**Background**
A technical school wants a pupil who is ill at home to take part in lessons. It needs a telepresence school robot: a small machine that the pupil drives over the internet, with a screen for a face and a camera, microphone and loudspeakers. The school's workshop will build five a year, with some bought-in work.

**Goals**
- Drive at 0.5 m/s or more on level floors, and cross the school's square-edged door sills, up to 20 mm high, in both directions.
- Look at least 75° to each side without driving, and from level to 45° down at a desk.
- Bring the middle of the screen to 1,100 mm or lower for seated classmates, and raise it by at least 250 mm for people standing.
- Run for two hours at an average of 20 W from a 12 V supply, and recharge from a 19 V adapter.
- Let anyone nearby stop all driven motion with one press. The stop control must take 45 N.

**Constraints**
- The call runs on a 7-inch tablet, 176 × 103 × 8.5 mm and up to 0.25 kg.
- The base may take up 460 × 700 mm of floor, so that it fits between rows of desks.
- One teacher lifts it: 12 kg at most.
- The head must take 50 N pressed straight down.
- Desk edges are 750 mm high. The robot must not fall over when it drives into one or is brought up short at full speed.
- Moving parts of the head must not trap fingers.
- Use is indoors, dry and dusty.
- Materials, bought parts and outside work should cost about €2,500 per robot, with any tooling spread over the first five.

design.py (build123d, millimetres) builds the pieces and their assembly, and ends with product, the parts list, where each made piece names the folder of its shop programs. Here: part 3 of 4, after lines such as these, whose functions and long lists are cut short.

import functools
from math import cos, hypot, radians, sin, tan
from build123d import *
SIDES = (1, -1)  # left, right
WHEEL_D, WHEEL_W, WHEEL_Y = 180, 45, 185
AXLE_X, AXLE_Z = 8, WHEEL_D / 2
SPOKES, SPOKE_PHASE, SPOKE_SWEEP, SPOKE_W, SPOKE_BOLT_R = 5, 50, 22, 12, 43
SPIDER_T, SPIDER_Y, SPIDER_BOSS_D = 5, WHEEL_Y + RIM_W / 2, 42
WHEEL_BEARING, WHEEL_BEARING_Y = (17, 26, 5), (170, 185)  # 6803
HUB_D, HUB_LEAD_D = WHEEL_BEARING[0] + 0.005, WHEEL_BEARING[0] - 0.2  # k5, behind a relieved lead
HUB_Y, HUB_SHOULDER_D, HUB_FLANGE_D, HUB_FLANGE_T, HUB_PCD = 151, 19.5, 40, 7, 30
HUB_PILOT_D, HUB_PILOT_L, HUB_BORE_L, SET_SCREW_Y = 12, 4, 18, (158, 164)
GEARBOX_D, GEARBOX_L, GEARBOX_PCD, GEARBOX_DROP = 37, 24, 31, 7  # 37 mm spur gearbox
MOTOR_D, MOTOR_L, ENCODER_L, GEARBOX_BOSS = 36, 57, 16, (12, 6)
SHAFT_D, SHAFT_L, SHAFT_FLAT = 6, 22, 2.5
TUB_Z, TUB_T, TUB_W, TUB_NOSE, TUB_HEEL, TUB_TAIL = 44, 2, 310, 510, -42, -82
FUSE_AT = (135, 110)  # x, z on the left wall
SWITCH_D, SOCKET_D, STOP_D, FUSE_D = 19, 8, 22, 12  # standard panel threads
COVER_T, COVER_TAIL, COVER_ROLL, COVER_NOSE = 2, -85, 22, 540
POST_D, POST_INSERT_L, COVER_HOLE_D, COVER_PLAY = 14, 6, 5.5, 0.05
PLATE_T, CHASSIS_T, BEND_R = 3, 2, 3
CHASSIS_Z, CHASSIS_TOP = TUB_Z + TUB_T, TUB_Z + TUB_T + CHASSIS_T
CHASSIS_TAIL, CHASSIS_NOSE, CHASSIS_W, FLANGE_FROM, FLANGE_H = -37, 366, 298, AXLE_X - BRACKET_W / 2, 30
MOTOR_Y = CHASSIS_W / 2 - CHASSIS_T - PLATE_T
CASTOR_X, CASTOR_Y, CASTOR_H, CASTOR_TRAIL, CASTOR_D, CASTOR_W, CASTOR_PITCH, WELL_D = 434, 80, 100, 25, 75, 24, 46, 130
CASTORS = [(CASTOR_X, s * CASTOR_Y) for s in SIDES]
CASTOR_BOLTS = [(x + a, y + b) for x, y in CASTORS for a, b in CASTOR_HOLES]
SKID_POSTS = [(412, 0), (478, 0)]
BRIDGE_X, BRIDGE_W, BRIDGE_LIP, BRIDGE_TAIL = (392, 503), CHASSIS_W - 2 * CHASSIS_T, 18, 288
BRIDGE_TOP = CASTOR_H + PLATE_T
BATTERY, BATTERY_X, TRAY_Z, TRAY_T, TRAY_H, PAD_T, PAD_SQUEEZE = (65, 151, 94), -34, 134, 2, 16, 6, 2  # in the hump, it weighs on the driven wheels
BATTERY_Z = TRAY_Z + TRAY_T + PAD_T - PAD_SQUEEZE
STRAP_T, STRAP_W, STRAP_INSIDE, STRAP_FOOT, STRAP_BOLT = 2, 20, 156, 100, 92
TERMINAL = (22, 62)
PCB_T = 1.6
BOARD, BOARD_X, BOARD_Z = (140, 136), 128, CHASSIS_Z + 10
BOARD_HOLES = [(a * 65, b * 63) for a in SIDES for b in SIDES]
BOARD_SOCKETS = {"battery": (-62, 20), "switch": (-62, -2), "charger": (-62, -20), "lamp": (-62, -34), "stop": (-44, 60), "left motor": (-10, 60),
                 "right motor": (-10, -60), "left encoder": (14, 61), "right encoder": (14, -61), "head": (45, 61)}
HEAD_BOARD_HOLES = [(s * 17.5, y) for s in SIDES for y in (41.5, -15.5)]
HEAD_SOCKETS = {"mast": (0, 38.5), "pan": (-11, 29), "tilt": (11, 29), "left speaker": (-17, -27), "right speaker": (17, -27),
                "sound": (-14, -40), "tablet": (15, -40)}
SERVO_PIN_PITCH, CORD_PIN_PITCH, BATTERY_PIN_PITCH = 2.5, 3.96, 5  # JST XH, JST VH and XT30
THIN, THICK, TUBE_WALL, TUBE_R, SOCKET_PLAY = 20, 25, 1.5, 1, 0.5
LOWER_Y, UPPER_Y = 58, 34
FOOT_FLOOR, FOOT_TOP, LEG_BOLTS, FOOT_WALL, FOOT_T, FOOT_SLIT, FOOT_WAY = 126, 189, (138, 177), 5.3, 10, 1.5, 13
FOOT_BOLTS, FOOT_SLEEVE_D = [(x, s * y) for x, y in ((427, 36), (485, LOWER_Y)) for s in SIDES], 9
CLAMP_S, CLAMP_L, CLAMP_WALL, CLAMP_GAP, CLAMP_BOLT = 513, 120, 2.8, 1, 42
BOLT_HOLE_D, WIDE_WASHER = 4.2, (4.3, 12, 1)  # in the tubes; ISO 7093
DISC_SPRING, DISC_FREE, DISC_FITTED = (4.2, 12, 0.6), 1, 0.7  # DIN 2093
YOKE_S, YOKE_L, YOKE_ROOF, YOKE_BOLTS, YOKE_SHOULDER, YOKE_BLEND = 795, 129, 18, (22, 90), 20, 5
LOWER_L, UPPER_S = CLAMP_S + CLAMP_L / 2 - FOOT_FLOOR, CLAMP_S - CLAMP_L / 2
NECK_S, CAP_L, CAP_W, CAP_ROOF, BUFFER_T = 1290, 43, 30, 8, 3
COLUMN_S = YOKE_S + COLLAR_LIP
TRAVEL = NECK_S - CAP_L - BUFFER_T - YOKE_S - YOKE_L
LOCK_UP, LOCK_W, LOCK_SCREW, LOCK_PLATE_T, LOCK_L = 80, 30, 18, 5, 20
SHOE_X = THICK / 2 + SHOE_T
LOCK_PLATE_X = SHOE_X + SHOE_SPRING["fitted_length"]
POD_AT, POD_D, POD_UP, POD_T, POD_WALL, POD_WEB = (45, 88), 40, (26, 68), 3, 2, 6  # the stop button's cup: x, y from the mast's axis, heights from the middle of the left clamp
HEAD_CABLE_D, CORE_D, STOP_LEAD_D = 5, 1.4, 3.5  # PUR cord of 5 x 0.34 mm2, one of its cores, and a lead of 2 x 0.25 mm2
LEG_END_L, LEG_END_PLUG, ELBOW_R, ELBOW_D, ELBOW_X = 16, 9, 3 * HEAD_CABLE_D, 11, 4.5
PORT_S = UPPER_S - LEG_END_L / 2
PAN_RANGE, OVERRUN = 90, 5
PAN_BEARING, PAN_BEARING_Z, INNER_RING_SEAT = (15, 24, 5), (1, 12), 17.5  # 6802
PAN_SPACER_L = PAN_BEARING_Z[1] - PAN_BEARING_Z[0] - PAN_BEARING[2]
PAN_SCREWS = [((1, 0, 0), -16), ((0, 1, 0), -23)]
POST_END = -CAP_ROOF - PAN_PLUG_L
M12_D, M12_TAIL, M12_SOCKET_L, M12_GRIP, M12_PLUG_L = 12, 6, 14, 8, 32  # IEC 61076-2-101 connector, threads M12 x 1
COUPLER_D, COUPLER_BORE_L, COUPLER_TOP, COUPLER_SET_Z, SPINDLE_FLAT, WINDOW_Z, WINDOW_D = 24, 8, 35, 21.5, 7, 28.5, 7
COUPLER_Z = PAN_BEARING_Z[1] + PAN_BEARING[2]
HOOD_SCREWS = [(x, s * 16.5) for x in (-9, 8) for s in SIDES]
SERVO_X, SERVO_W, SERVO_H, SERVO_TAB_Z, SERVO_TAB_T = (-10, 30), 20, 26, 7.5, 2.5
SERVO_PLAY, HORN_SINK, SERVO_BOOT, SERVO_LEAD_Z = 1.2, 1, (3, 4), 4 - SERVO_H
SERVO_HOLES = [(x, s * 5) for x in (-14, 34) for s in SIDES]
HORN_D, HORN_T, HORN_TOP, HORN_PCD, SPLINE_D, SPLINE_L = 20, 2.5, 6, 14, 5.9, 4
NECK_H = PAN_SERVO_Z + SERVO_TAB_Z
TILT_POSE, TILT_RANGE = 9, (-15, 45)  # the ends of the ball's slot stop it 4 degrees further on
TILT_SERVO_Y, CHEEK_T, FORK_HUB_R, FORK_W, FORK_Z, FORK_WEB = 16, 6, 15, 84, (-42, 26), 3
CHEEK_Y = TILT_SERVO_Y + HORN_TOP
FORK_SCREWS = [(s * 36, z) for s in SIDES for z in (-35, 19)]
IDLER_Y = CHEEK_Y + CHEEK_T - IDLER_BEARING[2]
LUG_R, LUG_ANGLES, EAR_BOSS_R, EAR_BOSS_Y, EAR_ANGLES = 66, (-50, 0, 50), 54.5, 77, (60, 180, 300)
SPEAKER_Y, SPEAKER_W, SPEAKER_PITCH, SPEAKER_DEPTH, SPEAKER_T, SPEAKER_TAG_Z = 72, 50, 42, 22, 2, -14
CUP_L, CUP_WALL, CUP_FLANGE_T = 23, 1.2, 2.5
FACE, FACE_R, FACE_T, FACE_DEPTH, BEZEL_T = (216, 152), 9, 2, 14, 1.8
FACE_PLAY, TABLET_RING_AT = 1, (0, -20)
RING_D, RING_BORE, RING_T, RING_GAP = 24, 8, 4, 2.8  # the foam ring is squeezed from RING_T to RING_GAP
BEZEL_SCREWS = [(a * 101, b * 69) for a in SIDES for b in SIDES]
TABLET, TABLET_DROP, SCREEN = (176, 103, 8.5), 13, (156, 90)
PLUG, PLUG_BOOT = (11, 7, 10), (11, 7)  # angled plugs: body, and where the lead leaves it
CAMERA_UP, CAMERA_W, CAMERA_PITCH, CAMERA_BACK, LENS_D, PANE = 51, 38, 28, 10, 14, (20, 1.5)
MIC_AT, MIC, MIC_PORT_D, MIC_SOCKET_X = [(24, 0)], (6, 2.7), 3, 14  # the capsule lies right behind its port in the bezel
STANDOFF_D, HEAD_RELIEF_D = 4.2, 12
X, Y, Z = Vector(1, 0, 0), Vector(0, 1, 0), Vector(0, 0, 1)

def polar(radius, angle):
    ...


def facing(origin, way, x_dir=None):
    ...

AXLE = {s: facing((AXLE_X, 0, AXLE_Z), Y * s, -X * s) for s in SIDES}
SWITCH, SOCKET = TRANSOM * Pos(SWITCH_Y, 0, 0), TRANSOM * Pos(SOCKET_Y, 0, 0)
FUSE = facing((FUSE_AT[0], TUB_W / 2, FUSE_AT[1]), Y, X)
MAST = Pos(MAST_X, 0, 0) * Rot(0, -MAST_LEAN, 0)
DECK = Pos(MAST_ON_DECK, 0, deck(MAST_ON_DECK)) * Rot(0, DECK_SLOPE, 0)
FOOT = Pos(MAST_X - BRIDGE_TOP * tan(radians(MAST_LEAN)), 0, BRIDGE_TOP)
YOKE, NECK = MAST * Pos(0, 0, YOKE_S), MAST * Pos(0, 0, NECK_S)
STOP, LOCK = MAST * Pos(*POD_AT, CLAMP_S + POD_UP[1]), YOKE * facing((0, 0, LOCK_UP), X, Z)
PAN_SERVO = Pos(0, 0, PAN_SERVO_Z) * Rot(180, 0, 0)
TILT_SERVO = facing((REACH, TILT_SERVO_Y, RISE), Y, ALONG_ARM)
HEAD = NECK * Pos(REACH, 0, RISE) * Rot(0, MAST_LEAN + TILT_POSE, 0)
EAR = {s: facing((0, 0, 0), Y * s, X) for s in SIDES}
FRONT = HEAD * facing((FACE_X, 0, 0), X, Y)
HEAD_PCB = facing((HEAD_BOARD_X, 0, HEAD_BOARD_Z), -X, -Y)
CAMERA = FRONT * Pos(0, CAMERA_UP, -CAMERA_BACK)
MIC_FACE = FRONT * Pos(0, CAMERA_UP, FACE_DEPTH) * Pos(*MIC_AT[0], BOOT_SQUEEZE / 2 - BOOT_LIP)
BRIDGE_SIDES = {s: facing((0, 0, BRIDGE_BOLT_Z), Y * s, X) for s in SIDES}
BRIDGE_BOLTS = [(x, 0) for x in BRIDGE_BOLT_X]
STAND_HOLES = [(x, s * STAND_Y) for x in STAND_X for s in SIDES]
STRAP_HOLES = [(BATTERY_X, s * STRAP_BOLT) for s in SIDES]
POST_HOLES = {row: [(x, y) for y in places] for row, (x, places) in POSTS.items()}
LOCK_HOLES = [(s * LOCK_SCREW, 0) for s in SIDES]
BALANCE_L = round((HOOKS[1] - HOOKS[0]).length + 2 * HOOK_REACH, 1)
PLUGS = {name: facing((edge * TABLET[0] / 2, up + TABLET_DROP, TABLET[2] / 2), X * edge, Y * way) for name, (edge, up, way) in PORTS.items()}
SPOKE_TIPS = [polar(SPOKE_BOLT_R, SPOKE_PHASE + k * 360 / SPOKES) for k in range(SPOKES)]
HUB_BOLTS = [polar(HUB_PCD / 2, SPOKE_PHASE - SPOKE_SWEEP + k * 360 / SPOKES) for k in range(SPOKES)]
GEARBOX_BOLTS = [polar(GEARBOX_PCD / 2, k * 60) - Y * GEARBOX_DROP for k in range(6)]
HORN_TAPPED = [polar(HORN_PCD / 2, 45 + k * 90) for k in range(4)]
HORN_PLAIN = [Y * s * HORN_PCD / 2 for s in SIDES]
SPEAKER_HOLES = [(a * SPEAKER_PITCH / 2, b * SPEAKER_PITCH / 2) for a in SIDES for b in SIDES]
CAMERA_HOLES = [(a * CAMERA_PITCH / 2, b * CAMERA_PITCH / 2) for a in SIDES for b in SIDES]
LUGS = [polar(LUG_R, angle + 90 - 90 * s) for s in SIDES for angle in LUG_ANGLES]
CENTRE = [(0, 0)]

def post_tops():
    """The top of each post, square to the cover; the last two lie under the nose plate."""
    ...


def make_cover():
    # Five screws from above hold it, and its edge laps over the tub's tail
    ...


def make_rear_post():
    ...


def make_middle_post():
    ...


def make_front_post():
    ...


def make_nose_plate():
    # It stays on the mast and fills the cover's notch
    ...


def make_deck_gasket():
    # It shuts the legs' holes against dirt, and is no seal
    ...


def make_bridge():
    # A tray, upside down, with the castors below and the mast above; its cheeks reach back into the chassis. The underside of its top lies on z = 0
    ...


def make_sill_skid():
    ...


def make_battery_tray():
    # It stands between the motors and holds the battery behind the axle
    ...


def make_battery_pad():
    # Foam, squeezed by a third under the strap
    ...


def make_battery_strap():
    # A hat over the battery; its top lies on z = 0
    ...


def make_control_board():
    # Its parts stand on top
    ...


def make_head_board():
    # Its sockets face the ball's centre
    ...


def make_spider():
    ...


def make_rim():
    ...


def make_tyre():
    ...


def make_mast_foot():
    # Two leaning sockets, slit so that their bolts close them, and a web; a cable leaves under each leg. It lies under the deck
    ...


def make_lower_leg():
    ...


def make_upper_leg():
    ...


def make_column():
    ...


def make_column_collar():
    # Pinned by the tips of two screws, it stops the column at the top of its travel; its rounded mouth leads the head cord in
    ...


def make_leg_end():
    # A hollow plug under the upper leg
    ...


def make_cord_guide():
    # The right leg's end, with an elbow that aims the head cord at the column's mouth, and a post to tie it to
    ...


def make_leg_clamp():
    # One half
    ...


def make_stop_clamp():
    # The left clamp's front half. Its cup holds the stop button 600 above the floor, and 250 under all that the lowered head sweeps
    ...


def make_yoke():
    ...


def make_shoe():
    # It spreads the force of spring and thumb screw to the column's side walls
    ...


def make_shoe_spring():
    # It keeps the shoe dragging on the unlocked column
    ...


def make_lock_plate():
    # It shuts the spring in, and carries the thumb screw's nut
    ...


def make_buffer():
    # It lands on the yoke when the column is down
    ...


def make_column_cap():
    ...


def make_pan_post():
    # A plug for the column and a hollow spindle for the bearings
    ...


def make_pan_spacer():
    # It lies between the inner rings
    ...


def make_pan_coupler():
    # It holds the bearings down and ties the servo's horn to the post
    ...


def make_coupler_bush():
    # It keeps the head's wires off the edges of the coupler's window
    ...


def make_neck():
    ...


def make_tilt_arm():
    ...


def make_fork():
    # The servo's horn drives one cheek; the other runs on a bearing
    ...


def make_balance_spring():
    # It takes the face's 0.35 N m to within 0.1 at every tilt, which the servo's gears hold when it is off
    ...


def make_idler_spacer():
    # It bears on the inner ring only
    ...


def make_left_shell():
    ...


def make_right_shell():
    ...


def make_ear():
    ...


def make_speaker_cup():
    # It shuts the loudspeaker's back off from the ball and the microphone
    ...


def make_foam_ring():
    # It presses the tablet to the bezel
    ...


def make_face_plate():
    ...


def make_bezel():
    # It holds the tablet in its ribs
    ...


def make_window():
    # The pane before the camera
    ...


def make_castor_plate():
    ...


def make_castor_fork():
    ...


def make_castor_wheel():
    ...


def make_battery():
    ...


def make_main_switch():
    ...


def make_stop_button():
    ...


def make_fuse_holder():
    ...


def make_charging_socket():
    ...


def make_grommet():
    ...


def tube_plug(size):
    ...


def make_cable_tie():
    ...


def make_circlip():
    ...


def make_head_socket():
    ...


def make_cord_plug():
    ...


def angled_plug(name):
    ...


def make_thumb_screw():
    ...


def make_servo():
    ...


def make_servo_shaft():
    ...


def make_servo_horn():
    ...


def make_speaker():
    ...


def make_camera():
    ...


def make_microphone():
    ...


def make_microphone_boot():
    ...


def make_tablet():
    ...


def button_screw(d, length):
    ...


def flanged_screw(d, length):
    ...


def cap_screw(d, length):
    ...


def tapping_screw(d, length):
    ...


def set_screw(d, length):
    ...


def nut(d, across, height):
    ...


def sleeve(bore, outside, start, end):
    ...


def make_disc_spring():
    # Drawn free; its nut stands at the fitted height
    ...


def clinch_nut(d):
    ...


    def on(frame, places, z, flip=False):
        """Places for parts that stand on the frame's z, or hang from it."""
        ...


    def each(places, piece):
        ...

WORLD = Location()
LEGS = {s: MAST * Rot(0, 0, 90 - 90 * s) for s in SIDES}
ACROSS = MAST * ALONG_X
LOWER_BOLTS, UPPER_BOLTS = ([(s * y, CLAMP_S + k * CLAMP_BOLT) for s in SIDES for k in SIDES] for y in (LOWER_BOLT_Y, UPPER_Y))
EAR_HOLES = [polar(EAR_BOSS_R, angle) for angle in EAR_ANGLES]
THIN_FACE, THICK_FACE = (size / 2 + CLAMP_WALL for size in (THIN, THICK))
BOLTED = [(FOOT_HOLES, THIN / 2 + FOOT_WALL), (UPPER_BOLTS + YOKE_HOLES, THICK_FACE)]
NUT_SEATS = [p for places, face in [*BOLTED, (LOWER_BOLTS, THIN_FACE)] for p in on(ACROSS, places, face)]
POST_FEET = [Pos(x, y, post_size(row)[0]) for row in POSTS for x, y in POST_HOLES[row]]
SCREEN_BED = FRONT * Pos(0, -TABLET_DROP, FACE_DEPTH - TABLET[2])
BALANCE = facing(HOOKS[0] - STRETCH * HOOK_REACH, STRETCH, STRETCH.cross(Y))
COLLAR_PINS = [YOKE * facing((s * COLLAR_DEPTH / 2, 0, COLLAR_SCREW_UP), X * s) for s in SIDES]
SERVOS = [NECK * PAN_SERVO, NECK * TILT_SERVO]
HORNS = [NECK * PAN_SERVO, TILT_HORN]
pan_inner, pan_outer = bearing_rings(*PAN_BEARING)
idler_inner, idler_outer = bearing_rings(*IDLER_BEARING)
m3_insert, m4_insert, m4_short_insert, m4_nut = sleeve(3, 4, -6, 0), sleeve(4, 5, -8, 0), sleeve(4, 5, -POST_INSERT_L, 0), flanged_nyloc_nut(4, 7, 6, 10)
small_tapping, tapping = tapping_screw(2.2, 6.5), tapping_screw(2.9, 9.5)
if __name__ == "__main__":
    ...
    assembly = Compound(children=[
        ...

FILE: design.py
        *each([AXLE[s] * Pos(0, 0, WHEEL_BEARING_Y[0]) for s in SIDES], make_circlip()),  # Circlip
        *each([AXLE[s] * facing((0, SHAFT_FLAT + 6, y), Y) for s in SIDES for y in SET_SCREW_Y], set_screw(4, 6)),  # Hub set screw
        *each([AXLE[s] * Pos(0, 0, SPIDER_Y) for s in SIDES], make_spider()),  # Spider
        *each([AXLE[s] * Pos(0, 0, WHEEL_Y) for s in SIDES], make_rim()),  # Rim
        *each([AXLE[s] * Pos(0, 0, WHEEL_Y) for s in SIDES], make_tyre()),  # Tyre
        *each([p for s in SIDES for p in on(AXLE[s], SPOKE_TIPS, SPIDER_Y)], m4_insert),  # Rim insert
        *each([p for s in SIDES for p in on(AXLE[s], SPOKE_TIPS, SPIDER_Y + SPIDER_T)], button_screw(4, 12)),  # Rim screw
        *each([p for s in SIDES for p in on(AXLE[s], HUB_BOLTS, SPIDER_Y + SPIDER_T)], button_screw(4, 12)),  # Wheel screw
        Pos(CASTOR_X, 0, CASTOR_H) * make_bridge(),  # Bridge-1
        *each([p for s in SIDES for p in on(BRIDGE_SIDES[s], BRIDGE_BOLTS, BRIDGE_W / 2 - PLATE_T, True)] + on(WORLD, CASTOR_BOLTS, BRIDGE_TOP), clinch_nut(5)),  # Bridge nut
        *each([p for s in SIDES for p in on(BRIDGE_SIDES[s], BRIDGE_BOLTS, CHASSIS_W / 2)], button_screw(5, 8)),  # Bridge screw
        *each(on(WORLD, CASTORS, CASTOR_H), make_castor_plate()),  # Castor plate
        *each(on(WORLD, CASTORS, CASTOR_H), make_castor_fork()),  # Castor fork
        *each([facing((x - CASTOR_TRAIL, y, CASTOR_D / 2), Y) for x, y in CASTORS], make_castor_wheel()),  # Castor wheel
        *each(on(WORLD, CASTOR_BOLTS, CASTOR_H - 2.5, True), button_screw(5, 8)),  # Castor screw
        Pos(CASTOR_X, 0, 0) * make_sill_skid(),  # Sill skid-1
        *each(on(WORLD, SKID_POSTS, CASTOR_H), m4_insert),  # Skid insert
        *each(on(WORLD, SKID_POSTS, BRIDGE_TOP), button_screw(4, 10)),  # Skid screw
        Pos(BATTERY_X, 0, CHASSIS_TOP) * make_battery_tray(),  # Battery tray-1
        *each(on(WORLD, STAND_HOLES, CHASSIS_TOP, True) + on(WORLD, STRAP_HOLES, TRAY_Z + TRAY_H), m4_insert),  # Tray insert
        *each(on(WORLD, STAND_HOLES, CHASSIS_Z, True), button_screw(4, 10)),  # Tray screw
        Pos(BATTERY_X, 0, TRAY_Z + TRAY_T) * make_battery_pad(),  # Battery pad-1
        Pos(BATTERY_X, 0, BATTERY_Z) * make_battery(),  # Battery-1
        Pos(BATTERY_X, 0, BATTERY_Z + BATTERY[2]) * Rot(0, 0, 90) * make_battery_strap(),  # Battery strap-1
        *each(on(WORLD, STRAP_HOLES, TRAY_Z + TRAY_H + STRAP_T), button_screw(4, 10)),  # Strap screw
        *each(on(Pos(BOARD_X, 0, 0), BOARD_HOLES, CHASSIS_Z), sleeve(3, STANDOFF_D, 0, BOARD_Z - CHASSIS_Z)),  # Standoff
        Pos(BOARD_X, 0, BOARD_Z) * make_control_board(),  # Control board-1
        *each(on(Pos(BOARD_X, 0, 0), BOARD_HOLES, BOARD_Z + PCB_T), button_screw(3, 8)),  # Board screw
        SWITCH * make_main_switch(),  # Main switch-1
        SWITCH * Pos(0, 0, -TUB_T - 3) * nut(SWITCH_D, 23, 3),  # Switch nut-1
        SOCKET * make_charging_socket(),  # Charging socket-1
        SOCKET * Pos(0, 0, -TUB_T - 4) * nut(SOCKET_D, 13, 4),  # Socket nut-1
        STOP * make_stop_button(),  # Stop button-1
        STOP * Pos(0, 0, -POD_T - 4) * nut(STOP_D, 27, 4),  # Stop nut-1
        FUSE * make_fuse_holder(),  # Fuse holder-1
        FUSE * Pos(0, 0, -TUB_T - 3) * nut(FUSE_D, 16, 3),  # Fuse nut-1
        WORLD * make_cover(),  # Cover-1
        *each(on(WORLD, POST_HOLES["rear"], CHASSIS_TOP), make_rear_post()),  # Rear post
        *each(on(WORLD, POST_HOLES["middle"], CHASSIS_TOP), make_middle_post()),  # Middle post
        *each(on(WORLD, POST_HOLES["front"], BRIDGE_TOP), make_front_post()),  # Front post
        *each([foot * Rot(180, 0, 0) for foot in POST_FEET], m4_insert),  # Post insert
        *each(on(WORLD, POST_HOLES["rear"] + POST_HOLES["middle"], TUB_Z, True) + on(WORLD, POST_HOLES["front"], CASTOR_H, True), button_screw(4, 12)),  # Post foot screw
        *each(post_tops(), m4_short_insert),  # Cover insert
        *each([top * Pos(0, 0, COVER_T + COVER_PLAY) for top in post_tops()], flanged_screw(4, 8)),  # Cover screw
        DECK * Pos(0, 0, -COVER_T) * make_nose_plate(),  # Nose plate-1
        DECK * make_deck_gasket(),  # Deck gasket-1
        FOOT * make_mast_foot(),  # Mast foot-1
        *each(on(WORLD, FOOT_BOLTS, CASTOR_H, True), clinch_nut(6)),  # Foot nut
        *each(on(WORLD, FOOT_BOLTS, BRIDGE_TOP + FOOT_T + 1.6), cap_screw(6, 20)),  # Foot bolt
        *each(on(WORLD, FOOT_BOLTS, BRIDGE_TOP + FOOT_T), sleeve(6.4, 12, 0, 1.6)),  # Foot washer
        *each(on(WORLD, FOOT_BOLTS, BRIDGE_TOP), sleeve(6.4, FOOT_SLEEVE_D, 0, FOOT_T)),  # Foot sleeve
        *each([LEGS[s] * Pos(0, LOWER_Y, FOOT_FLOOR) for s in SIDES], make_lower_leg()),  # Lower leg
        *each([LEGS[s] * Pos(0, LOWER_Y, FOOT_FLOOR + LOWER_L) for s in SIDES], tube_plug(THIN)),  # Small plug
        *each([MAST * Pos(0, s * UPPER_Y, UPPER_S) for s in SIDES], make_upper_leg()),  # Upper leg
        LEGS[1] * Pos(0, UPPER_Y, UPPER_S) * make_leg_end(),  # Leg end-1
        LEGS[-1] * Pos(0, UPPER_Y, UPPER_S) * make_cord_guide(),  # Cord guide-1
        MAST * Pos(ELBOW_X, ELBOW_R + THICK / 2 - UPPER_Y - 1.5, PORT_S + ELBOW_R + 3) * make_cable_tie(),  # Cable tie-1
        ACROSS * Pos(UPPER_Y, CLAMP_S, THICK / 2) * make_grommet(),  # Grommet-1
        *each([MAST * Pos(0, 0, CLAMP_S) * Rot(*turn) for turn in ((180, 0, 0), (0, 180, 0), (0, 0, 180))], make_leg_clamp()),  # Leg clamp
        MAST * Pos(0, 0, CLAMP_S) * make_stop_clamp(),  # Stop clamp-1
        *each(on(ACROSS, LOWER_BOLTS, -THIN_FACE, True), flanged_screw(4, 35)),  # Short clamp bolt
        *each([p for places, face in BOLTED for p in on(ACROSS, places, -face, True)], flanged_screw(4, 40)),  # Long clamp bolt
        *each(NUT_SEATS, sleeve(*WIDE_WASHER[:2], 0, WIDE_WASHER[2])),  # Clamp washer
        *each([seat * Pos(0, 0, WIDE_WASHER[2]) for seat in NUT_SEATS], make_disc_spring()),  # Disc spring
        *each([seat * Pos(0, 0, WIDE_WASHER[2] + DISC_FITTED) for seat in NUT_SEATS], m4_nut),  # Clamp nut
        YOKE * make_yoke(),  # Yoke-1
        LOCK * Pos(0, 0, SHOE_X) * Rot(180, 0, 0) * make_shoe(),  # Shoe-1
        LOCK * Pos(0, 0, SHOE_X) * make_shoe_spring(),  # Shoe spring-1
        LOCK * Pos(0, 0, LOCK_PLATE_X) * make_lock_plate(),  # Lock plate-1
        LOCK * Pos(0, 0, LOCK_PLATE_X) * Rot(180, 0, 0) * clinch_nut(6),  # Lock nut-1
        *each(on(LOCK, LOCK_HOLES, LOCK_PLATE_X), m4_insert),  # Lock insert
        *each(on(LOCK, LOCK_HOLES, LOCK_PLATE_X + LOCK_PLATE_T), button_screw(4, 12)),  # Lock screw
        LOCK * Pos(0, 0, SHOE_X + LOCK_L) * make_thumb_screw(),  # Thumb screw-1
        MAST * Pos(0, 0, COLUMN_S) * make_column(),  # Column-1
        YOKE * make_column_collar(),  # Column collar-1
        *each(COLLAR_PINS, sleeve(3, 4, -4, 0)),  # Collar insert
        *each(COLLAR_PINS, button_screw(3, 6)),  # Collar screw
        NECK * Pos(0, 0, -CAP_L - BUFFER_T) * make_buffer(),  # Buffer-1
        NECK * make_column_cap(),  # Column cap-1
        NECK * make_pan_post(),  # Pan post-1
        NECK * Pos(0, 0, POST_END) * make_head_socket(),  # Head socket-1
        NECK * Pos(0, 0, POST_END - M12_SOCKET_L) * make_cord_plug(),  # Cord plug-1
        *each([NECK * facing(Vector(way) * CAP_W / 2 + Z * z, way) for way, z in PAN_SCREWS], button_screw(4, 10)),  # Post screw
        *each([NECK * Pos(0, 0, z) for z in PAN_BEARING_Z], pan_inner),  # Pan bearing inner
        *each([NECK * Pos(0, 0, z) for z in PAN_BEARING_Z], pan_outer),  # Pan bearing outer
        NECK * Pos(0, 0, PAN_BEARING_Z[1] - PAN_SPACER_L) * make_pan_spacer(),  # Pan spacer-1
        NECK * make_neck(),  # Neck-1
        NECK * Pos(0, 0, COUPLER_Z) * make_pan_coupler(),  # Pan coupler-1
        NECK * facing((COUPLER_D / 2, 0, WINDOW_Z), -X) * make_coupler_bush(),  # Coupler bush-1
        NECK * facing((SPINDLE_FLAT + 5, 0, COUPLER_SET_Z), X) * set_screw(4, 5),  # Coupler set screw-1
        *each(SERVOS, make_servo()),  # Servo
        *each(HORNS, make_servo_shaft()),  # Servo shaft
        *each(HORNS, make_servo_horn()),  # Servo horn
        *each([horn * Pos(0, 0, HORN_TOP) for horn in HORNS], button_screw(3, 6)),  # Spline screw
        *each(on(NECK, HORN_PLAIN, COUPLER_TOP + HORN_T), button_screw(3, 8)),  # Coupler screw
        *each(on(SERVOS[0], SERVO_HOLES, -SERVO_TAB_Z - SERVO_TAB_T, True) + on(SERVOS[1], SERVO_HOLES, -SERVO_TAB_Z), tapping),  # Servo screw
        *each(on(NECK, HOOD_SCREWS, NECK_H), m3_insert),  # Neck insert
        NECK * make_tilt_arm(),  # Tilt arm-1
        *each(on(NECK, HOOD_SCREWS, NECK_H + 5), cap_screw(3, 10)),  # Arm screw
        HEAD * EAR[-1] * Pos(0, 0, CHEEK_Y - 2) * m4_short_insert,  # Idler insert-1
        HEAD * EAR[-1] * Pos(0, 0, CHEEK_Y - 2) * make_idler_spacer(),  # Idler spacer-1
        HEAD * EAR[-1] * Pos(0, 0, IDLER_Y) * idler_inner,  # Idler bearing inner-1
        HEAD * EAR[-1] * Pos(0, 0, IDLER_Y) * idler_outer,  # Idler bearing outer-1
        HEAD * EAR[-1] * Pos(0, 0, CHEEK_Y + CHEEK_T) * button_screw(4, 14),  # Idler screw-1
        HEAD * make_fork(),  # Fork-1
        BALANCE * make_balance_spring(),  # Balance spring-1
        *each(on(HEAD * EAR[1], HORN_TAPPED, CHEEK_Y + CHEEK_T - HORN_SINK), button_screw(3, 8)),  # Horn screw
        *each(on(FRONT, FORK_SCREWS, 0), m3_insert),  # Fork insert
        HEAD * HEAD_PCB * make_head_board(),  # Head board-1
        *each(on(HEAD * HEAD_PCB, HEAD_BOARD_HOLES, PCB_T), small_tapping),  # Head board screw
        FRONT * make_face_plate(),  # Face plate-1
        *each(on(FRONT, FORK_SCREWS, FACE_T), button_screw(3, 8)),  # Fork screw
        CAMERA * make_camera(),  # Camera-1
        *each(on(CAMERA, CAMERA_HOLES, -PCB_T, True), small_tapping),  # Camera screw
        MIC_FACE * make_microphone(),  # Microphone-1
        MIC_FACE * make_microphone_boot(),  # Microphone boot-1
        HEAD * make_left_shell(),  # Left shell-1
        HEAD * make_right_shell(),  # Right shell-1
        *each(on(FRONT, LUGS, FACE_T), tapping),  # Shell screw
        *each([HEAD * EAR[s] for s in SIDES], make_ear()),  # Ear
        *each([p for s in SIDES for p in on(HEAD * EAR[s], EAR_HOLES, EAR_BOSS_Y - 2, True)], tapping),  # Ear screw
        *each([HEAD * EAR[s] * Pos(0, 0, SPEAKER_Y) for s in SIDES], make_speaker()),  # Speaker
        *each([HEAD * EAR[s] * Pos(0, 0, SPEAKER_Y - SPEAKER_T) for s in SIDES], make_speaker_cup()),  # Speaker cup
        *each([p for s in SIDES for p in on(HEAD * EAR[s], SPEAKER_HOLES, SPEAKER_Y - SPEAKER_T - CUP_FLANGE_T, True)], tapping_screw(2.2, 9.5)),  # Speaker screw
        FRONT * Pos(*TABLET_RING_AT, FACE_DEPTH - TABLET[2] - RING_GAP) * make_foam_ring(),  # Foam ring-1
        SCREEN_BED * make_tablet(),  # Tablet-1
        SCREEN_BED * PLUGS["USB"] * angled_plug("USB"),  # USB plug-1
        SCREEN_BED * PLUGS["power"] * angled_plug("power"),  # Power plug-1
        SCREEN_BED * PLUGS["sound"] * angled_plug("sound"),  # Sound plug-1
        *each(on(FRONT, BEZEL_SCREWS, FACE_DEPTH), m3_insert),  # Bezel insert
        FRONT * make_bezel(),  # Bezel-1
        FRONT * Pos(0, CAMERA_UP, FACE_DEPTH - PANE[1]) * make_window(),  # Window-1
        *each(on(FRONT, BEZEL_SCREWS, FACE_DEPTH + BEZEL_T), button_screw(3, 8)),  # Bezel screw
    ])

    def copies(name, last=1, first=1):
        return [f"{name}-{k}" for k in range(first, last + 1)]

    def way(frame, direction):
        return [round(v, 4) for v in (Rot(frame.orientation) * Pos(direction)).position]

    def point(frame, *place):
        return [round(v, 2) for v in (frame * Pos(*place)).position]

    def put(names, direction=Z, travel=30, frame=WORLD):
        return {"put": [names] if isinstance(names, str) else names, "from": way(frame, direction), "travel": travel}

    def made(name, material, finish):
        return {"folder": name.lower().replace(" ", "_"), "material": material, "finish": finish}

    def thread(d, pitch, start, end, male=False):
        return {"male": male, "d": d, "pitch": pitch, "from": list(start), "to": list(end)}

    def unit(name, finish, grams, *threads, **more):
        return {"bought": name, "finish": finish, "grams": grams, **({"threads": list(threads)} if threads else {}), **more}

    def cores(d, finishes, section, across, *runs):
        """Cores that lie as in the section, whose x begins along across, over runs of (body, frame, corners); none bends under three diameters."""
        corners = [(body, (frame * Pos(*corner)).position) for body, frame, places in runs for corner in places]
        ways = [(b - a).normalized() for (_, a), (_, b) in zip(corners, corners[1:])]
        radius = 3.1 * d + max(Vector(p).length for p in section)
        stations = [(corners[0][0], Plane(corners[0][1], ways[0].cross(across).cross(ways[0]), ways[0]))]
        for (body, corner), a, b in zip(corners[1:], ways, ways[1:]):
            lead, side = max(radius * tan(radians(a.get_angle(b)) / 2), 1), stations[-1][1].x_dir
            stations += [(body, Plane(corner - a * lead, side, a)), (body, Plane(corner + b * lead, side - (a + b) * (side.dot(b) / (1 + a.dot(b))), b))]
        stations.append((corners[-1][0], Plane(corners[-1][1], stations[-1][1].x_dir, ways[-1])))
        return [{"d": d, "finish": finish, "through": [[body, point(at.location, *p), way(at.location, Z)] for body, at in stations]} for finish, p in zip(finishes, section)]

    def cable(d, finish, *runs):
        return cores(d, [finish], CENTRE, X + Y + Z, *runs)[0]

    def to_socket(name, height, shift=0, plug=0):
        x, y = BOARD_SOCKETS[name]
        return "base", Pos(BOARD_X + x, y + shift, 0), [(0, 0, height), (0, 0, BOARD_Z + PCB_T + plug)]

    def to_head_socket(name, height):
        return "head", HEAD * HEAD_PCB * Pos(*HEAD_SOCKETS[name]), [(0, 0, height), (0, 0, PCB_T)]

    def on_pins(socket, pitch, lead):
        """The cores end on the pins of a socket of the head board, the first on pin 1."""
        for pin, core in enumerate(lead, -(len(lead) // 2)):
            core["through"][-1][1] = point(HEAD * HEAD_PCB * Pos(*HEAD_SOCKETS[socket]), pin * pitch, 0, PCB_T)
        return lead

    def servo_lead(socket, across, *runs):
        """Brown ends on pin 1 (ground), red on pin 2 (6 V) and orange on pin 3 (bus)."""
        return on_pins(socket, SERVO_PIN_PITCH, cores(1.2, SERVO_LEAD, FLAT_THREE, across, *runs, to_head_socket(socket, 32)))

    def head_wires(*runs):
        """Pins 1 to 5, as at the M12 plug and the control board: brown (tablet's feed), white (servos' feed), blue and black (returns), grey (bus)."""
        return on_pins("mast", CORD_PIN_PITCH, cores(CORE_D, HEAD_CORES, BUNDLE, X, *runs, to_head_socket("mast", 34)))

    def from_tags(frame, depth, straight=4):
        return "base", frame, [(0, 0, -depth), (0, 0, -depth - straight)]

    def from_battery(side):
        return "base", Pos(BATTERY_X + side * TERMINAL[0], TERMINAL[1], BATTERY_Z + BATTERY[2]), [(0, 0, 8), (0, 0, 28)]

    def from_motor(side, up):
        return "base", AXLE[side] * Pos(0, up - GEARBOX_DROP, MOTOR_Y - GEARBOX_L - MOTOR_L - ENCODER_L), [(0, 0, 0), (0, 0, -15)]

    def from_plug(name, *corners):
        start = SCREEN_BED * PLUGS[name] * Pos(PLUG_BOOT[0], 0, PLUG_BOOT[1])
        return ("head", start, [(0, 0, 0), (8, 0, 0)]), ("head", FRONT, corners)

    def down_the_leg(side, d):
        """From the leg end's spout down the lower leg, past the bolts, and out under the mast foot."""
        far, near, low = side * (LOWER_Y + (THIN - d) / 2 - TUBE_WALL - 0.4), side * (LOWER_Y - 5), BRIDGE_TOP + 5
        return "base", MAST, [(1, far, PORT_S), (1, far, PORT_S - 60), (0, near, FOOT_TOP + 20), (0, near, low), (0, side * 10, low), (-60, side * 10, low + 10)]

    BLUE, NAVY, WHITE, BLACK, ANODISED = "#2c6390 plastic", "#232a58 plastic", "#f0eee6 plastic", "#18181a plastic", "#141414 anodised"
    SHEET, BAR, TUBE = "aluminium 5052-H32", "aluminium 6061-T6", "aluminium 6063-T6"

    MADE = [("Tub", "ABS", BLUE), ("Cover", "ABS", BLUE), ("Nose plate", "ABS", BLUE), ("Rear post", "ABS", BLACK), ("Middle post", "ABS", BLACK), ("Front post", "ABS", BLACK),
            ("Deck gasket", "rubber EPDM", "black rubber"), ("Chassis", SHEET, "aluminium"), ("Motor bracket", SHEET, "aluminium"), ("Bridge", SHEET, "aluminium"),
            ("Battery tray", "PA12", BLACK), ("Battery pad", "foam", "dark grey foam"), ("Battery strap", SHEET, "aluminium"),
            ("Control board", "FR4", "green"), ("Head board", "FR4", "green"), ("Wheel carrier", BAR, "aluminium"), ("Hub", BAR, "aluminium"),
            ("Wheel spacer", BAR, "aluminium"), ("Spider", SHEET, "aluminium"), ("Rim", "PA12", BLACK), ("Sill skid", "PA12", BLACK),
            ("Mast foot", "PA12", BLACK), ("Lower leg", TUBE, ANODISED), ("Upper leg", TUBE, ANODISED), ("Column", TUBE, ANODISED),
            ("Leg end", "PA12", BLACK), ("Cord guide", "PA12", BLACK), ("Leg clamp", "PA12", NAVY), ("Yoke", "PA12", NAVY), ("Shoe", "brass C360", "brass"),
            ("Shoe spring", "spring steel", "steel"), ("Lock plate", SHEET, "aluminium"), ("Column collar", "PA12", BLACK),
            ("Buffer", "rubber EPDM", "black rubber"), ("Column cap", "PA12", BLACK), ("Stop clamp", "PA12", NAVY), ("Pan spacer", BAR, "aluminium"),
            ("Pan post", BAR, "aluminium"), ("Pan coupler", BAR, "aluminium"), ("Coupler bush", "PA12", BLACK), ("Neck", "PA12", WHITE), ("Tilt arm", "PA12", WHITE),
            ("Fork", "PA12", WHITE), ("Idler spacer", BAR, "aluminium"), ("Balance spring", "spring steel", "steel"), ("Left shell", "PA12", WHITE), ("Right shell", "PA12", WHITE),
            ("Ear", "PA12", "#2f5f8f plastic"), ("Speaker cup", "PA12", WHITE), ("Face plate", "PA12", "#66676a plastic"), ("Foam ring", "foam", "dark grey foam"),
            ("Bezel", "PA12", WHITE), ("Window", "acrylic", "clear")]
    STANDARD = {"CLINCH M4": ["Tub nut", "Carrier nut"], "CLINCH M5": ["Bracket nut", "Bridge nut"], "CLINCH M6": ["Foot nut", "Lock nut"], "STANDOFF M3x10": ["Standoff"],
                "ISO7380 M3x6": ["Collar screw", "Spline screw"],
                "ISO7380 M3x8": ["Motor screw", "Board screw", "Coupler screw", "Horn screw", "Fork screw", "Bezel screw"],
                "ISO7380 M4x8": ["Tub screw"], "ISO7380 M4x10": ["Post screw", "Tray screw", "Strap screw", "Skid screw"],
                "ISO7380 M4x12": ["Carrier screw", "Rim screw", "Wheel screw", "Post foot screw", "Lock screw"], "ISO7380 M4x14": ["Idler screw"],
                "ISO7380 M5x8": ["Bracket screw", "Bridge screw", "Castor screw"], "ISO4762 M3x10": ["Arm screw"], "ISO4762 M6x20": ["Foot bolt"],
                "ISO4026 M4x6": ["Hub set screw"], "ISO4026 M4x5": ["Coupler set screw"], "ISO7089 M6": ["Foot washer"],
                "ISO4035 M8x1": ["Socket nut"], "JACK 5.5x2.1": ["Charging socket"],
                "INSERT M3x4": ["Collar insert"], "INSERT M3x6": ["Neck insert", "Fork insert", "Bezel insert"], "INSERT M4x6": ["Idler insert", "Cover insert"],
                "INSERT M4x8": ["Rim insert", "Post insert", "Tray insert", "Lock insert", "Skid insert"],
                "TAPPING 2.9x9.5": ["Servo screw", "Shell screw", "Ear screw"], "TAPPING 2.2x6.5": ["Head board screw", "Camera screw"], "TAPPING 2.2x9.5": ["Speaker screw"],
                "BEARING 6803": ["Wheel bearing inner", "Wheel bearing outer"], "BEARING 6802": ["Pan bearing inner", "Pan bearing outer"],
                "BEARING 624": ["Idler bearing inner", "Idler bearing outer"]}
    GEARMOTOR, CASTOR = "DC gear motor 37 mm, 12 V 3 A, 50:1, with Hall encoder", "swivel castor 75 mm, 100 high, 50 kg"
    SERVO = "low-profile serial-bus servo 40 x 20 x 26, 6 V 2.5 A, 2 N m stalled, steel gears 300:1, reports its position"
    MICROPHONE = "electret microphone 6 x 2.7 with felt face, rubber boot and plugged lead"
    pieces = {name: made(name, material, finish) for name, material, finish in MADE}
    pieces |= {name: {"bought": standard} for standard, names in STANDARD.items() for name in names}
    pieces |= {name: unit(f"flanged button screw ISO 7380-2 M4 x {length}", "blackened steel", grams, thread(4, 0.7, (0, 0, 0), (0, 0, -length), True), material="bolt steel 23MnB4")
               for name, length, grams in (("Cover screw", 8, 1.5), ("Short clamp bolt", 35, 3.6), ("Long clamp bolt", 40, 4))}
    pieces |= {
        "Gearmotor": unit(GEARMOTOR, "steel", 320, *(thread(3, 0.5, p, p - Z * 6) for p in GEARBOX_BOLTS)),
        "Motor shaft": unit(GEARMOTOR, "steel", 8, material="steel C45"),
        "Circlip": unit("circlip DIN 471 17 x 1", "blackened steel", 0.8, material="spring steel", flexible=True),
        "Tyre": unit("solid foam tyre 180 x 45, grooved across in the workshop", "black rubber", 286, material="rubber"),
        "Castor plate": unit(CASTOR, "zinc steel", 80), "Castor fork": unit(CASTOR, "zinc steel", 85), "Castor wheel": unit(CASTOR, "grey rubber", 65),
        "Battery": unit("sealed lead-acid battery 12 V 7 Ah, 151 x 65 x 94", "dark grey plastic", 2150),
        "Main switch": unit("latching push switch 19 mm, 12 V 10 A, blue lamp", "#2038e0 plastic", 20, thread(SWITCH_D, 1, (0, 0, 0), (0, 0, -12), True)),
        "Switch nut": unit("panel nut M19 x 1", "steel", 3, thread(SWITCH_D, 1, (0, 0, 0), (0, 0, 3))),
        "Stop button": unit("emergency stop button 22 mm, latching, 1 NC, 10 A, with potted lead", "red plastic", 35, thread(STOP_D, 1, (0, 0, 0), (0, 0, -12), True)),
        "Stop nut": unit("panel nut M22 x 1", BLACK, 2, thread(STOP_D, 1, (0, 0, 0), (0, 0, 4))),
        "Fuse holder": unit("panel fuse holder 5 x 20 with fuse 10 A", BLACK, 8, thread(FUSE_D, 1, (0, 0, 0), (0, 0, -12), True)),
        "Fuse nut": unit("panel nut M12 x 1", BLACK, 1, thread(FUSE_D, 1, (0, 0, 0), (0, 0, 3))),
        "Grommet": unit("grommet 6 x 10", "black rubber", 0.4, material="rubber"),
        "Small plug": unit("ribbed tube plug 20 x 20", BLACK, 2, material="LDPE"),
        "Clamp washer": unit("wide washer ISO 7093 M4, 4.3 x 12 x 1", "blackened steel", 0.8, material="mild steel S235"),
        "Disc spring": unit("disc spring washer DIN 2093, 12 x 4.2 x 0.6, 1 high", "blackened steel", 0.5, material="spring steel", flexible=True),
        "Foot sleeve": unit("compression limiter 6.4 x 9 x 10", "zinc steel", 2.5, material="mild steel S235"),
        "Clamp nut": unit("flanged nylon-insert nut M4", "blackened steel", 1.5, thread(4, 0.7, (0, 0, 0), (0, 0, 6)), material="cold-heading steel C10C"),
        "Cable tie": unit("cable tie 2.5 x 100", BLACK, 0.1, material="PA6"),
        "Thumb screw": unit("thumb screw M6 x 20, flat tip", BLACK, 10, thread(6, 1, (0, 0, 0), (0, 0, -LOCK_L), True)),
        "Head socket": unit("M12 panel socket, 5 poles, 4 A, with wires 0.34 mm2", "nickel", 12, thread(M12_D, 1, (0, 0, 0), (0, 0, M12_TAIL), True),
                            thread(M12_D, 1, (0, 0, -M12_SOCKET_L), (0, 0, M12_GRIP - M12_SOCKET_L + 1))),
        "Cord plug": unit("M12 plug, 5 poles, 4 A, moulded on the spiral cord", BLACK, 12, thread(M12_D, 1, (0, 0, 0), (0, 0, M12_GRIP), True)),
        "Servo": unit(SERVO, BLACK, 58), "Servo shaft": unit(SERVO, "steel", 2, thread(3, 0.5, (0, 0, SPLINE_L), (0, 0, -2))),
        "Servo horn": unit("disc horn 20 mm, 25-tooth spline", "aluminium", 2, *(thread(3, 0.5, p + Z * HORN_TOP, p + Z * (HORN_TOP - HORN_T)) for p in HORN_TAPPED)),
        "Speaker": unit("loudspeaker 50 mm, 8 ohm 3 W", "#141c34 plastic", 40),
        "Camera": unit("USB camera 38 x 38, 5 V 0.2 A, M12 lens, with microphone input", BLACK, 18),
        "Microphone": unit(MICROPHONE, BLACK, 0.5), "Microphone boot": unit(MICROPHONE, "black rubber", 0.2, material="silicone"),
        "Tablet": unit("tablet 7 inch, 5 V 2 A at its own DC jack, with USB-OTG host port", "#101216 plastic", 237),
        "USB plug": unit("angled micro-USB OTG plug", BLACK, 2), "Power plug": unit("angled DC plug 2.5 x 0.7", BLACK, 2), "Sound plug": unit("angled jack plug 3.5", BLACK, 2)}
    pieces["Charging socket"]["finish"] = BLACK
    for name in ("Post screw", "Collar screw", "Lock screw"):
        pieces[name]["finish"] = "blackened steel"
    for name in ("Rim screw", "Wheel screw", "Bezel screw"):
        pieces[name]["finish"] = "stainless steel"
    hub_length = SPIDER_Y - HUB_Y
    pieces["Hub"]["threads"] = ([thread(4, 0.7, p + Z * hub_length, p + Z * (hub_length - HUB_FLANGE_T)) for p in HUB_BOLTS]
                                + [thread(4, 0.7, (0, HUB_D / 2, y - HUB_Y), (0, SHAFT_D / 2, y - HUB_Y)) for y in SET_SCREW_Y])
    pieces["Pan post"]["threads"] = [thread(M12_D, 1, (0, 0, POST_END), (0, 0, POST_END + M12_TAIL + 1.5))]

    def of_side(k, name, count=1):
        return copies(name, k * count, (k - 1) * count + 1)

    def rings(name, k):
        return [f"{name} bearing inner-{k}", f"{name} bearing outer-{k}"]

    def castor(k):
        return [f"Castor {part}-{k}" for part in ("plate", "fork", "wheel")]

    def drive_steps(k, out):
        """One gearmotor on its bracket, pushed out through the tub's wall."""
        return [{"group": f"drive {k}", "steps": [put(f"Motor bracket-{k}"), put(of_side(k, "Bracket nut", 4)), put(of_side(k, "Carrier nut", 4), -out, 10),
                                                  put([f"Gearmotor-{k}", f"Motor shaft-{k}"], -out, 40), put(of_side(k, "Motor screw", 6), out)]},
                {"put": [f"@drive {k}"], "path": [list(-out * 30), [0, 0, 220]]}, put(of_side(k, "Bracket screw", 4), -Z)]

    def wheel_steps(k, out):
        """Each bearing is pressed onto the hub by its inner ring; the carrier only slides over the outer ones."""
        return [{"group": f"axle {k}", "steps": [put(f"Hub-{k}"), put(rings("Wheel", 2 * k), -out, 45), put(f"Wheel spacer-{k}", -out, 45),
                                                 put(f"Wheel carrier-{k}", -out, 45), put(rings("Wheel", 2 * k - 1), -out), put(f"Circlip-{k}", -out)]},
                put(f"@axle {k}", out), put(of_side(k, "Carrier screw", 4), out), put(of_side(k, "Hub set screw", 2), Z, 20),
                {"group": f"wheel {k}", "steps": [put(f"Rim-{k}"), put(of_side(k, "Rim insert", SPOKES), out), put(f"Tyre-{k}", out, 50),
                                                  put(f"Spider-{k}", out), put(of_side(k, "Rim screw", SPOKES), out)]},
                put(f"@wheel {k}", out, 60), put(of_side(k, "Wheel screw", SPOKES), out)]

    def post_steps(*numbers):
        return [step for k in numbers for step in (
            {"group": f"post {k}", "steps": [put(POST_COPIES[k - 1]), put(f"Post insert-{k}", -Z, 10), put(f"Cover insert-{k}", Z, 10, post_tops()[k - 1])]},
            put(f"@post {k}", Z, 30), put(f"Post foot screw-{k}", -Z, 15))]

    def bolt_steps(bolts, first):
        """Four bolts through a joint of the mast; each nut goes 150 degrees past snug."""
        return [put(bolts, -X, 45, MAST), *(put(copies(name, first + 3, first), X, 12, MAST) for name in ("Clamp washer", "Disc spring", "Clamp nut"))]

    def upper_leg_steps(k, end, out, *more):
        return [{"group": f"upper leg {k}", "steps": [put(f"Upper leg-{k}"), put(end, -Z, 15, MAST), *more]}, put(f"@upper leg {k}", -out, 8)]

    def ear_steps(k, shell, out):
        return [{"group": shell, "steps": [put(f"{shell}-1"), put(f"Ear-{k}", -out, 110), put(of_side(k, "Ear screw", 3), -out), put(f"Speaker-{k}", -out, 90),
                                           put(f"Speaker cup-{k}", -out, 90), put(of_side(k, "Speaker screw", 4), -out)]}, put(f"@{shell}", out, 130)]

    def wheel(k):
        return [f"{name}-{k}" for name in ("Motor shaft", "Hub", "Wheel spacer", "Circlip", "Spider", "Rim", "Tyre")] + of_side(k, "Hub set screw", 2) + of_side(k, "Wheel bearing inner", 2) + [
            copy for name in ("Rim insert", "Rim screw", "Wheel screw") for copy in of_side(k, name, SPOKES)]

    def all_of(counts):
        return [copy for name, count in counts.items() for copy in copies(name, count)]

    POST_COPIES = ["Rear post-1", *copies("Middle post", 2), *copies("Front post", 4)]
    PLUG_COPIES = ["USB plug-1", "Power plug-1", "Sound plug-1"]
    LEFT_RIGHT = list(zip((1, 2), SIDES, ("left", "right")))
    LEAD_Z = BATTERY_Z + BATTERY[2] + 28
    SERVO_LEAD, FLAT_THREE, FLAT_TWO = ("brown plastic", "red plastic", "orange plastic"), [(-1.2, 0), (0, 0), (1.2, 0)], [(-0.6, 0), (0.6, 0)]
    HEAD_CORES, BUNDLE = ("brown plastic", "white plastic", "blue plastic", BLACK, "grey plastic"), [polar(0.86 * CORE_D, k * 72) for k in (0, -1, 1, -2, 2)]
    CORD_Y, LOOP_R = ELBOW_R + THICK / 2 - UPPER_Y, 18.5
    BEAM = NECK * TILT_SERVO * Pos(0, 0, -TILT_SERVO_Y)
    product = {
        "name": "Telepresence school robot",
        "yearly": 5,
        "pieces": pieces,
        "bodies": {
            "base": ["Chassis-1"], "left wheel": wheel(1), "right wheel": wheel(2),
            **{f"{side} castor {part}": [f"Castor {part}-{k}"] for k, _, side in LEFT_RIGHT for part in ("fork", "wheel")},
            "thumb screw": ["Thumb screw-1"],
            "column": all_of({"Column": 1, "Column collar": 1, "Collar insert": 2, "Collar screw": 2, "Buffer": 1, "Column cap": 1, "Pan post": 1, "Head socket": 1, "Cord plug": 1,
                              "Post screw": 2, "Pan bearing inner": 2, "Pan spacer": 1, "Pan coupler": 1, "Coupler bush": 1, "Coupler set screw": 1, "Coupler screw": 2, "Servo shaft": 1,
                              "Servo horn": 1, "Spline screw": 1}),
            "neck": all_of({"Neck": 1, "Pan bearing outer": 2, "Servo": 2, "Servo screw": 8, "Neck insert": 4, "Tilt arm": 1, "Arm screw": 4,
                            "Idler insert": 1, "Idler spacer": 1, "Idler bearing inner": 1, "Idler screw": 1, "Balance spring": 1}),
            "head": ["Servo shaft-2", "Servo horn-2", "Spline screw-2", *PLUG_COPIES] + all_of({
                "Fork": 1, "Idler bearing outer": 1, "Horn screw": 4, "Fork insert": 4, "Head board": 1, "Head board screw": 4, "Face plate": 1, "Fork screw": 4,
                "Camera": 1, "Camera screw": 4, "Microphone": 1, "Microphone boot": 1, "Left shell": 1, "Right shell": 1, "Shell screw": 6, "Ear": 2, "Ear screw": 6,
                "Speaker": 2, "Speaker cup": 2, "Speaker screw": 8, "Foam ring": 1, "Tablet": 1, "Bezel insert": 4, "Bezel": 1, "Window": 1, "Bezel screw": 4})},
        # Screws in metal are set with thread locker; the bolts through the tubes have nylon-insert nuts.
        "joins": [[copy, host, "press"] for host, held in {
            "Chassis-1": copies("Tub nut", 6) + copies("Standoff", 4), "Bridge-1": copies("Bridge nut", 12) + copies("Foot nut", 4), "Battery tray-1": copies("Tray insert", 6),
            **{f"Motor bracket-{k}": of_side(k, "Bracket nut", 4) + of_side(k, "Carrier nut", 4) for k in (1, 2)},
            **{f"Hub-{k}": of_side(k, "Wheel bearing inner", 2) for k in (1, 2)},
            **{f"Rim-{k}": [*of_side(k, "Rim insert", SPOKES), f"Tyre-{k}"] for k in (1, 2)},
            **{post: [f"Post insert-{k}", f"Cover insert-{k}"] for k, post in enumerate(POST_COPIES, 1)},
            "Lower leg-1": ["Small plug-1"], "Lower leg-2": ["Small plug-2"], "Upper leg-1": ["Grommet-1"],
            "Yoke-1": copies("Lock insert", 2), "Lock plate-1": ["Lock nut-1"], "Column collar-1": copies("Collar insert", 2),
            "Sill skid-1": copies("Skid insert", 2), "Neck-1": copies("Neck insert", 4), "Tilt arm-1": ["Idler insert-1"],
            "Fork-1": copies("Fork insert", 4), "Face plate-1": copies("Bezel insert", 4), "Tablet-1": PLUG_COPIES}.items() for copy in held]
        + [[copy, host, "glue"] for host, held in {
            "Nose plate-1": ["Deck gasket-1"], "Battery tray-1": ["Battery pad-1"], "Column cap-1": ["Buffer-1"], "Face plate-1": ["Foam ring-1"],
            "Pan coupler-1": ["Coupler bush-1"], "Neck-1": copies("Pan bearing outer", 2), "Fork-1": ["Idler bearing outer-1"], "Bezel-1": ["Window-1"]}.items() for copy in held]
        + [[f"Circlip-{k}", f"Hub-{k}", "snap"] for k in (1, 2)],
        "joints": [
            *({"name": f"{side} wheel", "type": "hinge", "on": "base", "moves": f"{side} wheel", "at": [AXLE_X, s * WHEEL_Y, AXLE_Z], "axis": [0, 1, 0]} for _, s, side in LEFT_RIGHT),
            *({"name": f"{side} castor swivel", "type": "hinge", "on": "base", "moves": f"{side} castor fork", "at": [CASTOR_X, s * CASTOR_Y, CASTOR_H - 10], "axis": [0, 0, 1]}
              for _, s, side in LEFT_RIGHT),
            *({"name": f"{side} castor wheel", "type": "hinge", "on": f"{side} castor fork", "moves": f"{side} castor wheel",
               "at": [CASTOR_X - CASTOR_TRAIL, s * CASTOR_Y, CASTOR_D / 2], "axis": [0, 1, 0]} for _, s, side in LEFT_RIGHT),
            {"name": "mast lock", "type": "screw", "on": "base", "moves": "thumb screw", "at": point(LOCK, 0, 0, LOCK_PLATE_X - 2), "axis": way(MAST, X), "pitch": 1,
             "range": [0, 15 * 360], "comes_out": True},
            {"name": "mast slide", "type": "slide", "on": "base", "moves": "column", "at": point(YOKE, 0, 0, YOKE_L / 2), "axis": way(MAST, Z), "range": [-TRAVEL, 0],
             "after": {"mast lock": 360}, "holds_by": ["Shoe-1", "Column-1"]},
            {"name": "head pan", "type": "hinge", "on": "column", "moves": "neck", "at": point(NECK, 0, 0, PAN_BEARING_Z[1]), "axis": way(MAST, Z), "range": [-PAN_RANGE, PAN_RANGE]},
            {"name": "head tilt", "type": "hinge", "on": "neck", "moves": "head", "at": point(HEAD, 0, 0, 0), "axis": [0, 1, 0], "range": list(TILT_RANGE)}],
        "stops": [{"joint": "mast slide", "at": 0, "between": ["Column collar-1", "Yoke-1"]}, {"joint": "mast slide", "at": -TRAVEL, "between": ["Buffer-1", "Yoke-1"]}],
        "springs": [{"copy": "Shoe spring-1", "from": ["base", point(LOCK, 0, 0, SHOE_X)], "to": ["base", point(LOCK, 0, 0, LOCK_PLATE_X)]},
                    {"copy": "Balance spring-1", "from": ["neck", point(BALANCE, 0, 0, 0)], "to": ["head", point(BALANCE, 0, 0, BALANCE_L)]}],
        "rolls": {"along": [1, 0, 0], "wheels": [pair for k, _, side in LEFT_RIGHT for pair in ([f"{side} wheel", f"Tyre-{k}"], [f"{side} castor wheel", f"Castor wheel-{k}"])]},
        # Wheels: 27 mN m at 1.3 A through 50:1 at 75% give 1 N m, and 3 A give 2.3; 64 rpm on a 180 wheel are 0.6 m/s.
        # Servos: a third of their stall torque holds for long; the controller reads where they stand, and ramps them from there at these speeds.
        "drives": [*({"joint": f"{side} wheel", "by": [f"Gearmotor-{k}", f"Motor shaft-{k}"], "rated": 1, "peak": 2.3, "speed": 384} for k, _, side in LEFT_RIGHT),
                   {"joint": "head pan", "by": ["Servo-1", "Servo shaft-1"], "rated": 0.67, "peak": 2, "speed": 60},
                   {"joint": "head tilt", "by": ["Servo-2", "Servo shaft-2"], "rated": 0.67, "peak": 2, "speed": 45}],
        # Supply rails:
        #   12 V, 10 A     battery > fuse holder > control board > main switch > cut-off (off under 10.8 V, on over 11.9 V) > two 5 A transistor bridges, lamp, relays
        #   14.8 V, 1 A    lead-acid charger on the control board, from a 19 V adapter at the charging socket; it joins ahead of the switch
        #   12 V, 2 A      fused feed of the head cord > 5 V, 3 A converter on the head board: tablet (2 A, with the camera) and amplifier
        #   12 V, 4 A      fused feed of the head cord, through a relay > two 6 V, 3 A converters on the head board, one for each servo; both stalled draw 3 A of it
        #   3.3 V, 1 A     converter on the control board: wireless controller, encoders
        # Loads and inputs:
        #   each wheel motor (3 A peak)   its bridge, through a changeover relay and a 2 x 1 mm2 lead; at rest the relay shorts the windings, and so brakes it
        #   each Hall encoder             controller inputs, by a four-core lead
        #   stop button                   breaks the coils of all three relays, and so cuts all four drives, by a lead down the left leg; the controller reads it
        #   tilt switch                   damped, on the control board, in series with the stop button; it opens at 8 degrees, and the relays stay off until started anew
        #   each servo (2.5 A stalled)    its converter and the controller's serial bus, by the head cord (two feeds, two returns, bus; 4 A a pole) and its own lead
        #   loudspeakers                  amplifier on the head board, fed by the tablet's sound lead
        #   camera                        the tablet's USB host port, by an OTG lead; the tablet is fed through its DC jack
        #   microphone                    the camera's sound input, by a two-core lead
        "cables": [
            # At the battery's XT30 plug, black is pin 1 (ground) and red pin 2 (plus).
            cable(2.5, "red plastic", from_battery(1), ("base", WORLD, [(70, 85, LEAD_Z), (FUSE_AT[0] - FUSE_D / 5, 95, 200)]), ("base", FUSE, [(-FUSE_D / 5, 0, -60), (-FUSE_D / 5, 0, -34)])),
            cable(2.5, "red plastic", ("base", FUSE, [(FUSE_D / 5, 0, -34), (FUSE_D / 5, 0, -70)]), to_socket("battery", 125, -BATTERY_PIN_PITCH / 2)),
            cable(2.5, BLACK, from_battery(-1), to_socket("battery", LEAD_Z, BATTERY_PIN_PITCH / 2)),
            cable(4, "red plastic", from_tags(SWITCH, 34), ("base", WORLD, [(30, -42, 118)]), to_socket("switch", 118)),
            cable(2, "blue plastic", from_tags(SWITCH * Pos(-6, 0, 0), 28), ("base", WORLD, [(30, -52, 112)]), to_socket("lamp", 104)),
            cable(3, BLACK, from_tags(SOCKET, 13), ("base", WORLD, [(30, -95, 112)]), to_socket("charger", 110)),
            *(cable(4, "red plastic", from_motor(s, 8), ("base", WORLD, [(40, s * 32, 91), (80, s * 44, 91)]), to_socket(f"{side} motor", 91)) for _, s, side in LEFT_RIGHT),
            *(cable(3, "grey plastic", from_motor(s, 0), ("base", WORLD, [(40, s * 32, 83), (80, s * 39, 84)]), to_socket(f"{side} encoder", 84)) for _, s, side in LEFT_RIGHT),
            # The stop lead and the head cord's tail are drawn through the open tubes, one bend at a time, before the upper legs are clamped on; their plugs go on in the base.
            cable(STOP_LEAD_D, BLACK, from_tags(STOP, 30, POD_UP[1] - 30),
                  ("base", MAST, [(32, UPPER_Y, CLAMP_S), (-2, UPPER_Y, CLAMP_S), (0, UPPER_Y - 7.2, CLAMP_S - 32), (0, UPPER_Y - 7.2, PORT_S)]),
                  down_the_leg(1, STOP_LEAD_D), to_socket("stop", 100)),
            # Its plug and coil are then led up through yoke and column. The coil is 20 across and 110 to 430 long, and drawn straight
            cable(HEAD_CABLE_D, BLACK, ("column", NECK, [(0, 0, POST_END - M12_SOCKET_L - M12_PLUG_L), (0, 0, -120)]), ("column", YOKE, [(ELBOW_X, CORD_Y, 40)]),
                  ("base", MAST, [(ELBOW_X, CORD_Y, PORT_S), (ELBOW_X, CORD_Y - 20, PORT_S), (1, CORD_Y - 36, PORT_S)]), down_the_leg(-1, HEAD_CABLE_D), to_socket("head", 112, plug=9)),
            # The socket's five wires lie in a rolling loop round the coupler, for 90 degrees of pan each way, and in a bow in the ball for the tilt.
            *head_wires(("column", NECK, [(0, 0, POST_END + M12_TAIL), (0, 0, -10), (-1, 0, 10), (-1, 0, WINDOW_Z), (LOOP_R + 0.8, 0, WINDOW_Z),
                                          polar(LOOP_R, 45) + Z * 21, polar(LOOP_R, 90) + Z * 21]),
                        ("neck", NECK, [*(polar(LOOP_R, angle) + Z * 35.5 for angle in (90, 45, 0)), (15.5, -12.7, 35.5), (15.5, -12.7, 54), (24, -12.7, 70), (62, -2, 70)]),
                        ("neck", BEAM, [(70, -2, -2), (48, 27, -2), (40, 58, 0)]), ("head", HEAD, [(26, 0, 52)])),
            *servo_lead("pan", -Y, ("neck", NECK * PAN_SERVO, [(SERVO_X[1] + SERVO_BOOT[0], 0, SERVO_LEAD_Z), (SERVO_X[1] + 6, 0, SERVO_LEAD_Z)]),
                        ("neck", NECK, [(46, 4, 70), (62, 5, 70)]), ("neck", BEAM, [(70, -2, 5), (48, 27, 5), (40, 58, 8)]), ("head", HEAD, [(26, 11, 50)])),
            *servo_lead("tilt", Vector(way(BEAM, -Y)), ("neck", NECK * TILT_SERVO, [(SERVO_X[1] + SERVO_BOOT[0], 0, SERVO_LEAD_Z)]),
                        ("neck", BEAM, [(51, 0, -6), (51, 18, -8), (42, 56, -11)]), ("head", HEAD, [(26, -11, 50)])),
            *(core for _, s, side in LEFT_RIGHT for core in cores(
                1.2, ("red plastic", BLACK), FLAT_TWO, Z, ("head", HEAD * EAR[s], [(15, 0, SPEAKER_Y + SPEAKER_TAG_Z), (34, 0, SPEAKER_Y + SPEAKER_TAG_Z)]),
                ("head", HEAD, [(40, s * 40, -48)]), to_head_socket(f"{side} speaker", 18))),
            cable(2.5, BLACK, *from_plug("USB", (-95, 49, 9.7), (-29, 48, 9.7), (-29, 48, -28)), ("head", CAMERA, [(0, -12, -18), (0, -12, -PCB_T - 5)])),
            *cores(1, ("red plastic", BLACK), FLAT_TWO, Z, ("head", MIC_FACE, [(0, 0, -MIC[1])]),
                   ("head", CAMERA, [(*MIC_AT[0], -15), (MIC_SOCKET_X, 0, -15), (MIC_SOCKET_X, 0, -PCB_T - 5)])),
            *(cable(2.5, finish, *from_plug(name, (s * 99, -40, 3.7), (s * 53, -33, 3.7), (s * 53, -33, -22)), to_head_socket(socket, 26))
              for name, socket, finish, s in (("power", "tablet", "white plastic", -1), ("sound", "sound", "grey plastic", 1)))],
        "order": [
            put("Tub-1"),
            {"group": "chassis", "steps": [
                put("Chassis-1"), put(copies("Tub nut", 6)), put(copies("Standoff", 4), -Z),
                {"group": "bridge", "steps": [
                    put("Bridge-1"), put(copies("Bridge nut", 2), -Y, 10), put(copies("Bridge nut", 4, 3), Y, 10), put(copies("Bridge nut", 12, 5)), put(copies("Foot nut", 4), -Z),
                    put(castor(1), -Z), put(castor(2), -Z), put(copies("Castor screw", 8), -Z),
                    put("Mast foot-1"), put(copies("Foot sleeve", 4), Z, 15), put(copies("Foot washer", 4), Z, 10), put(copies("Foot bolt", 4), Z, 25),
                    put(copies("Lower leg", 2), Z, 90, MAST), *bolt_steps(copies("Long clamp bolt", 4), 1),
                    put(copies("Small plug", 2), Z, 20, MAST), *post_steps(4, 5, 6, 7)]},
                put("@bridge", Z, 60), put(copies("Bridge screw", 2), Y, 10), put(copies("Bridge screw", 4, 3), -Y, 10)]},
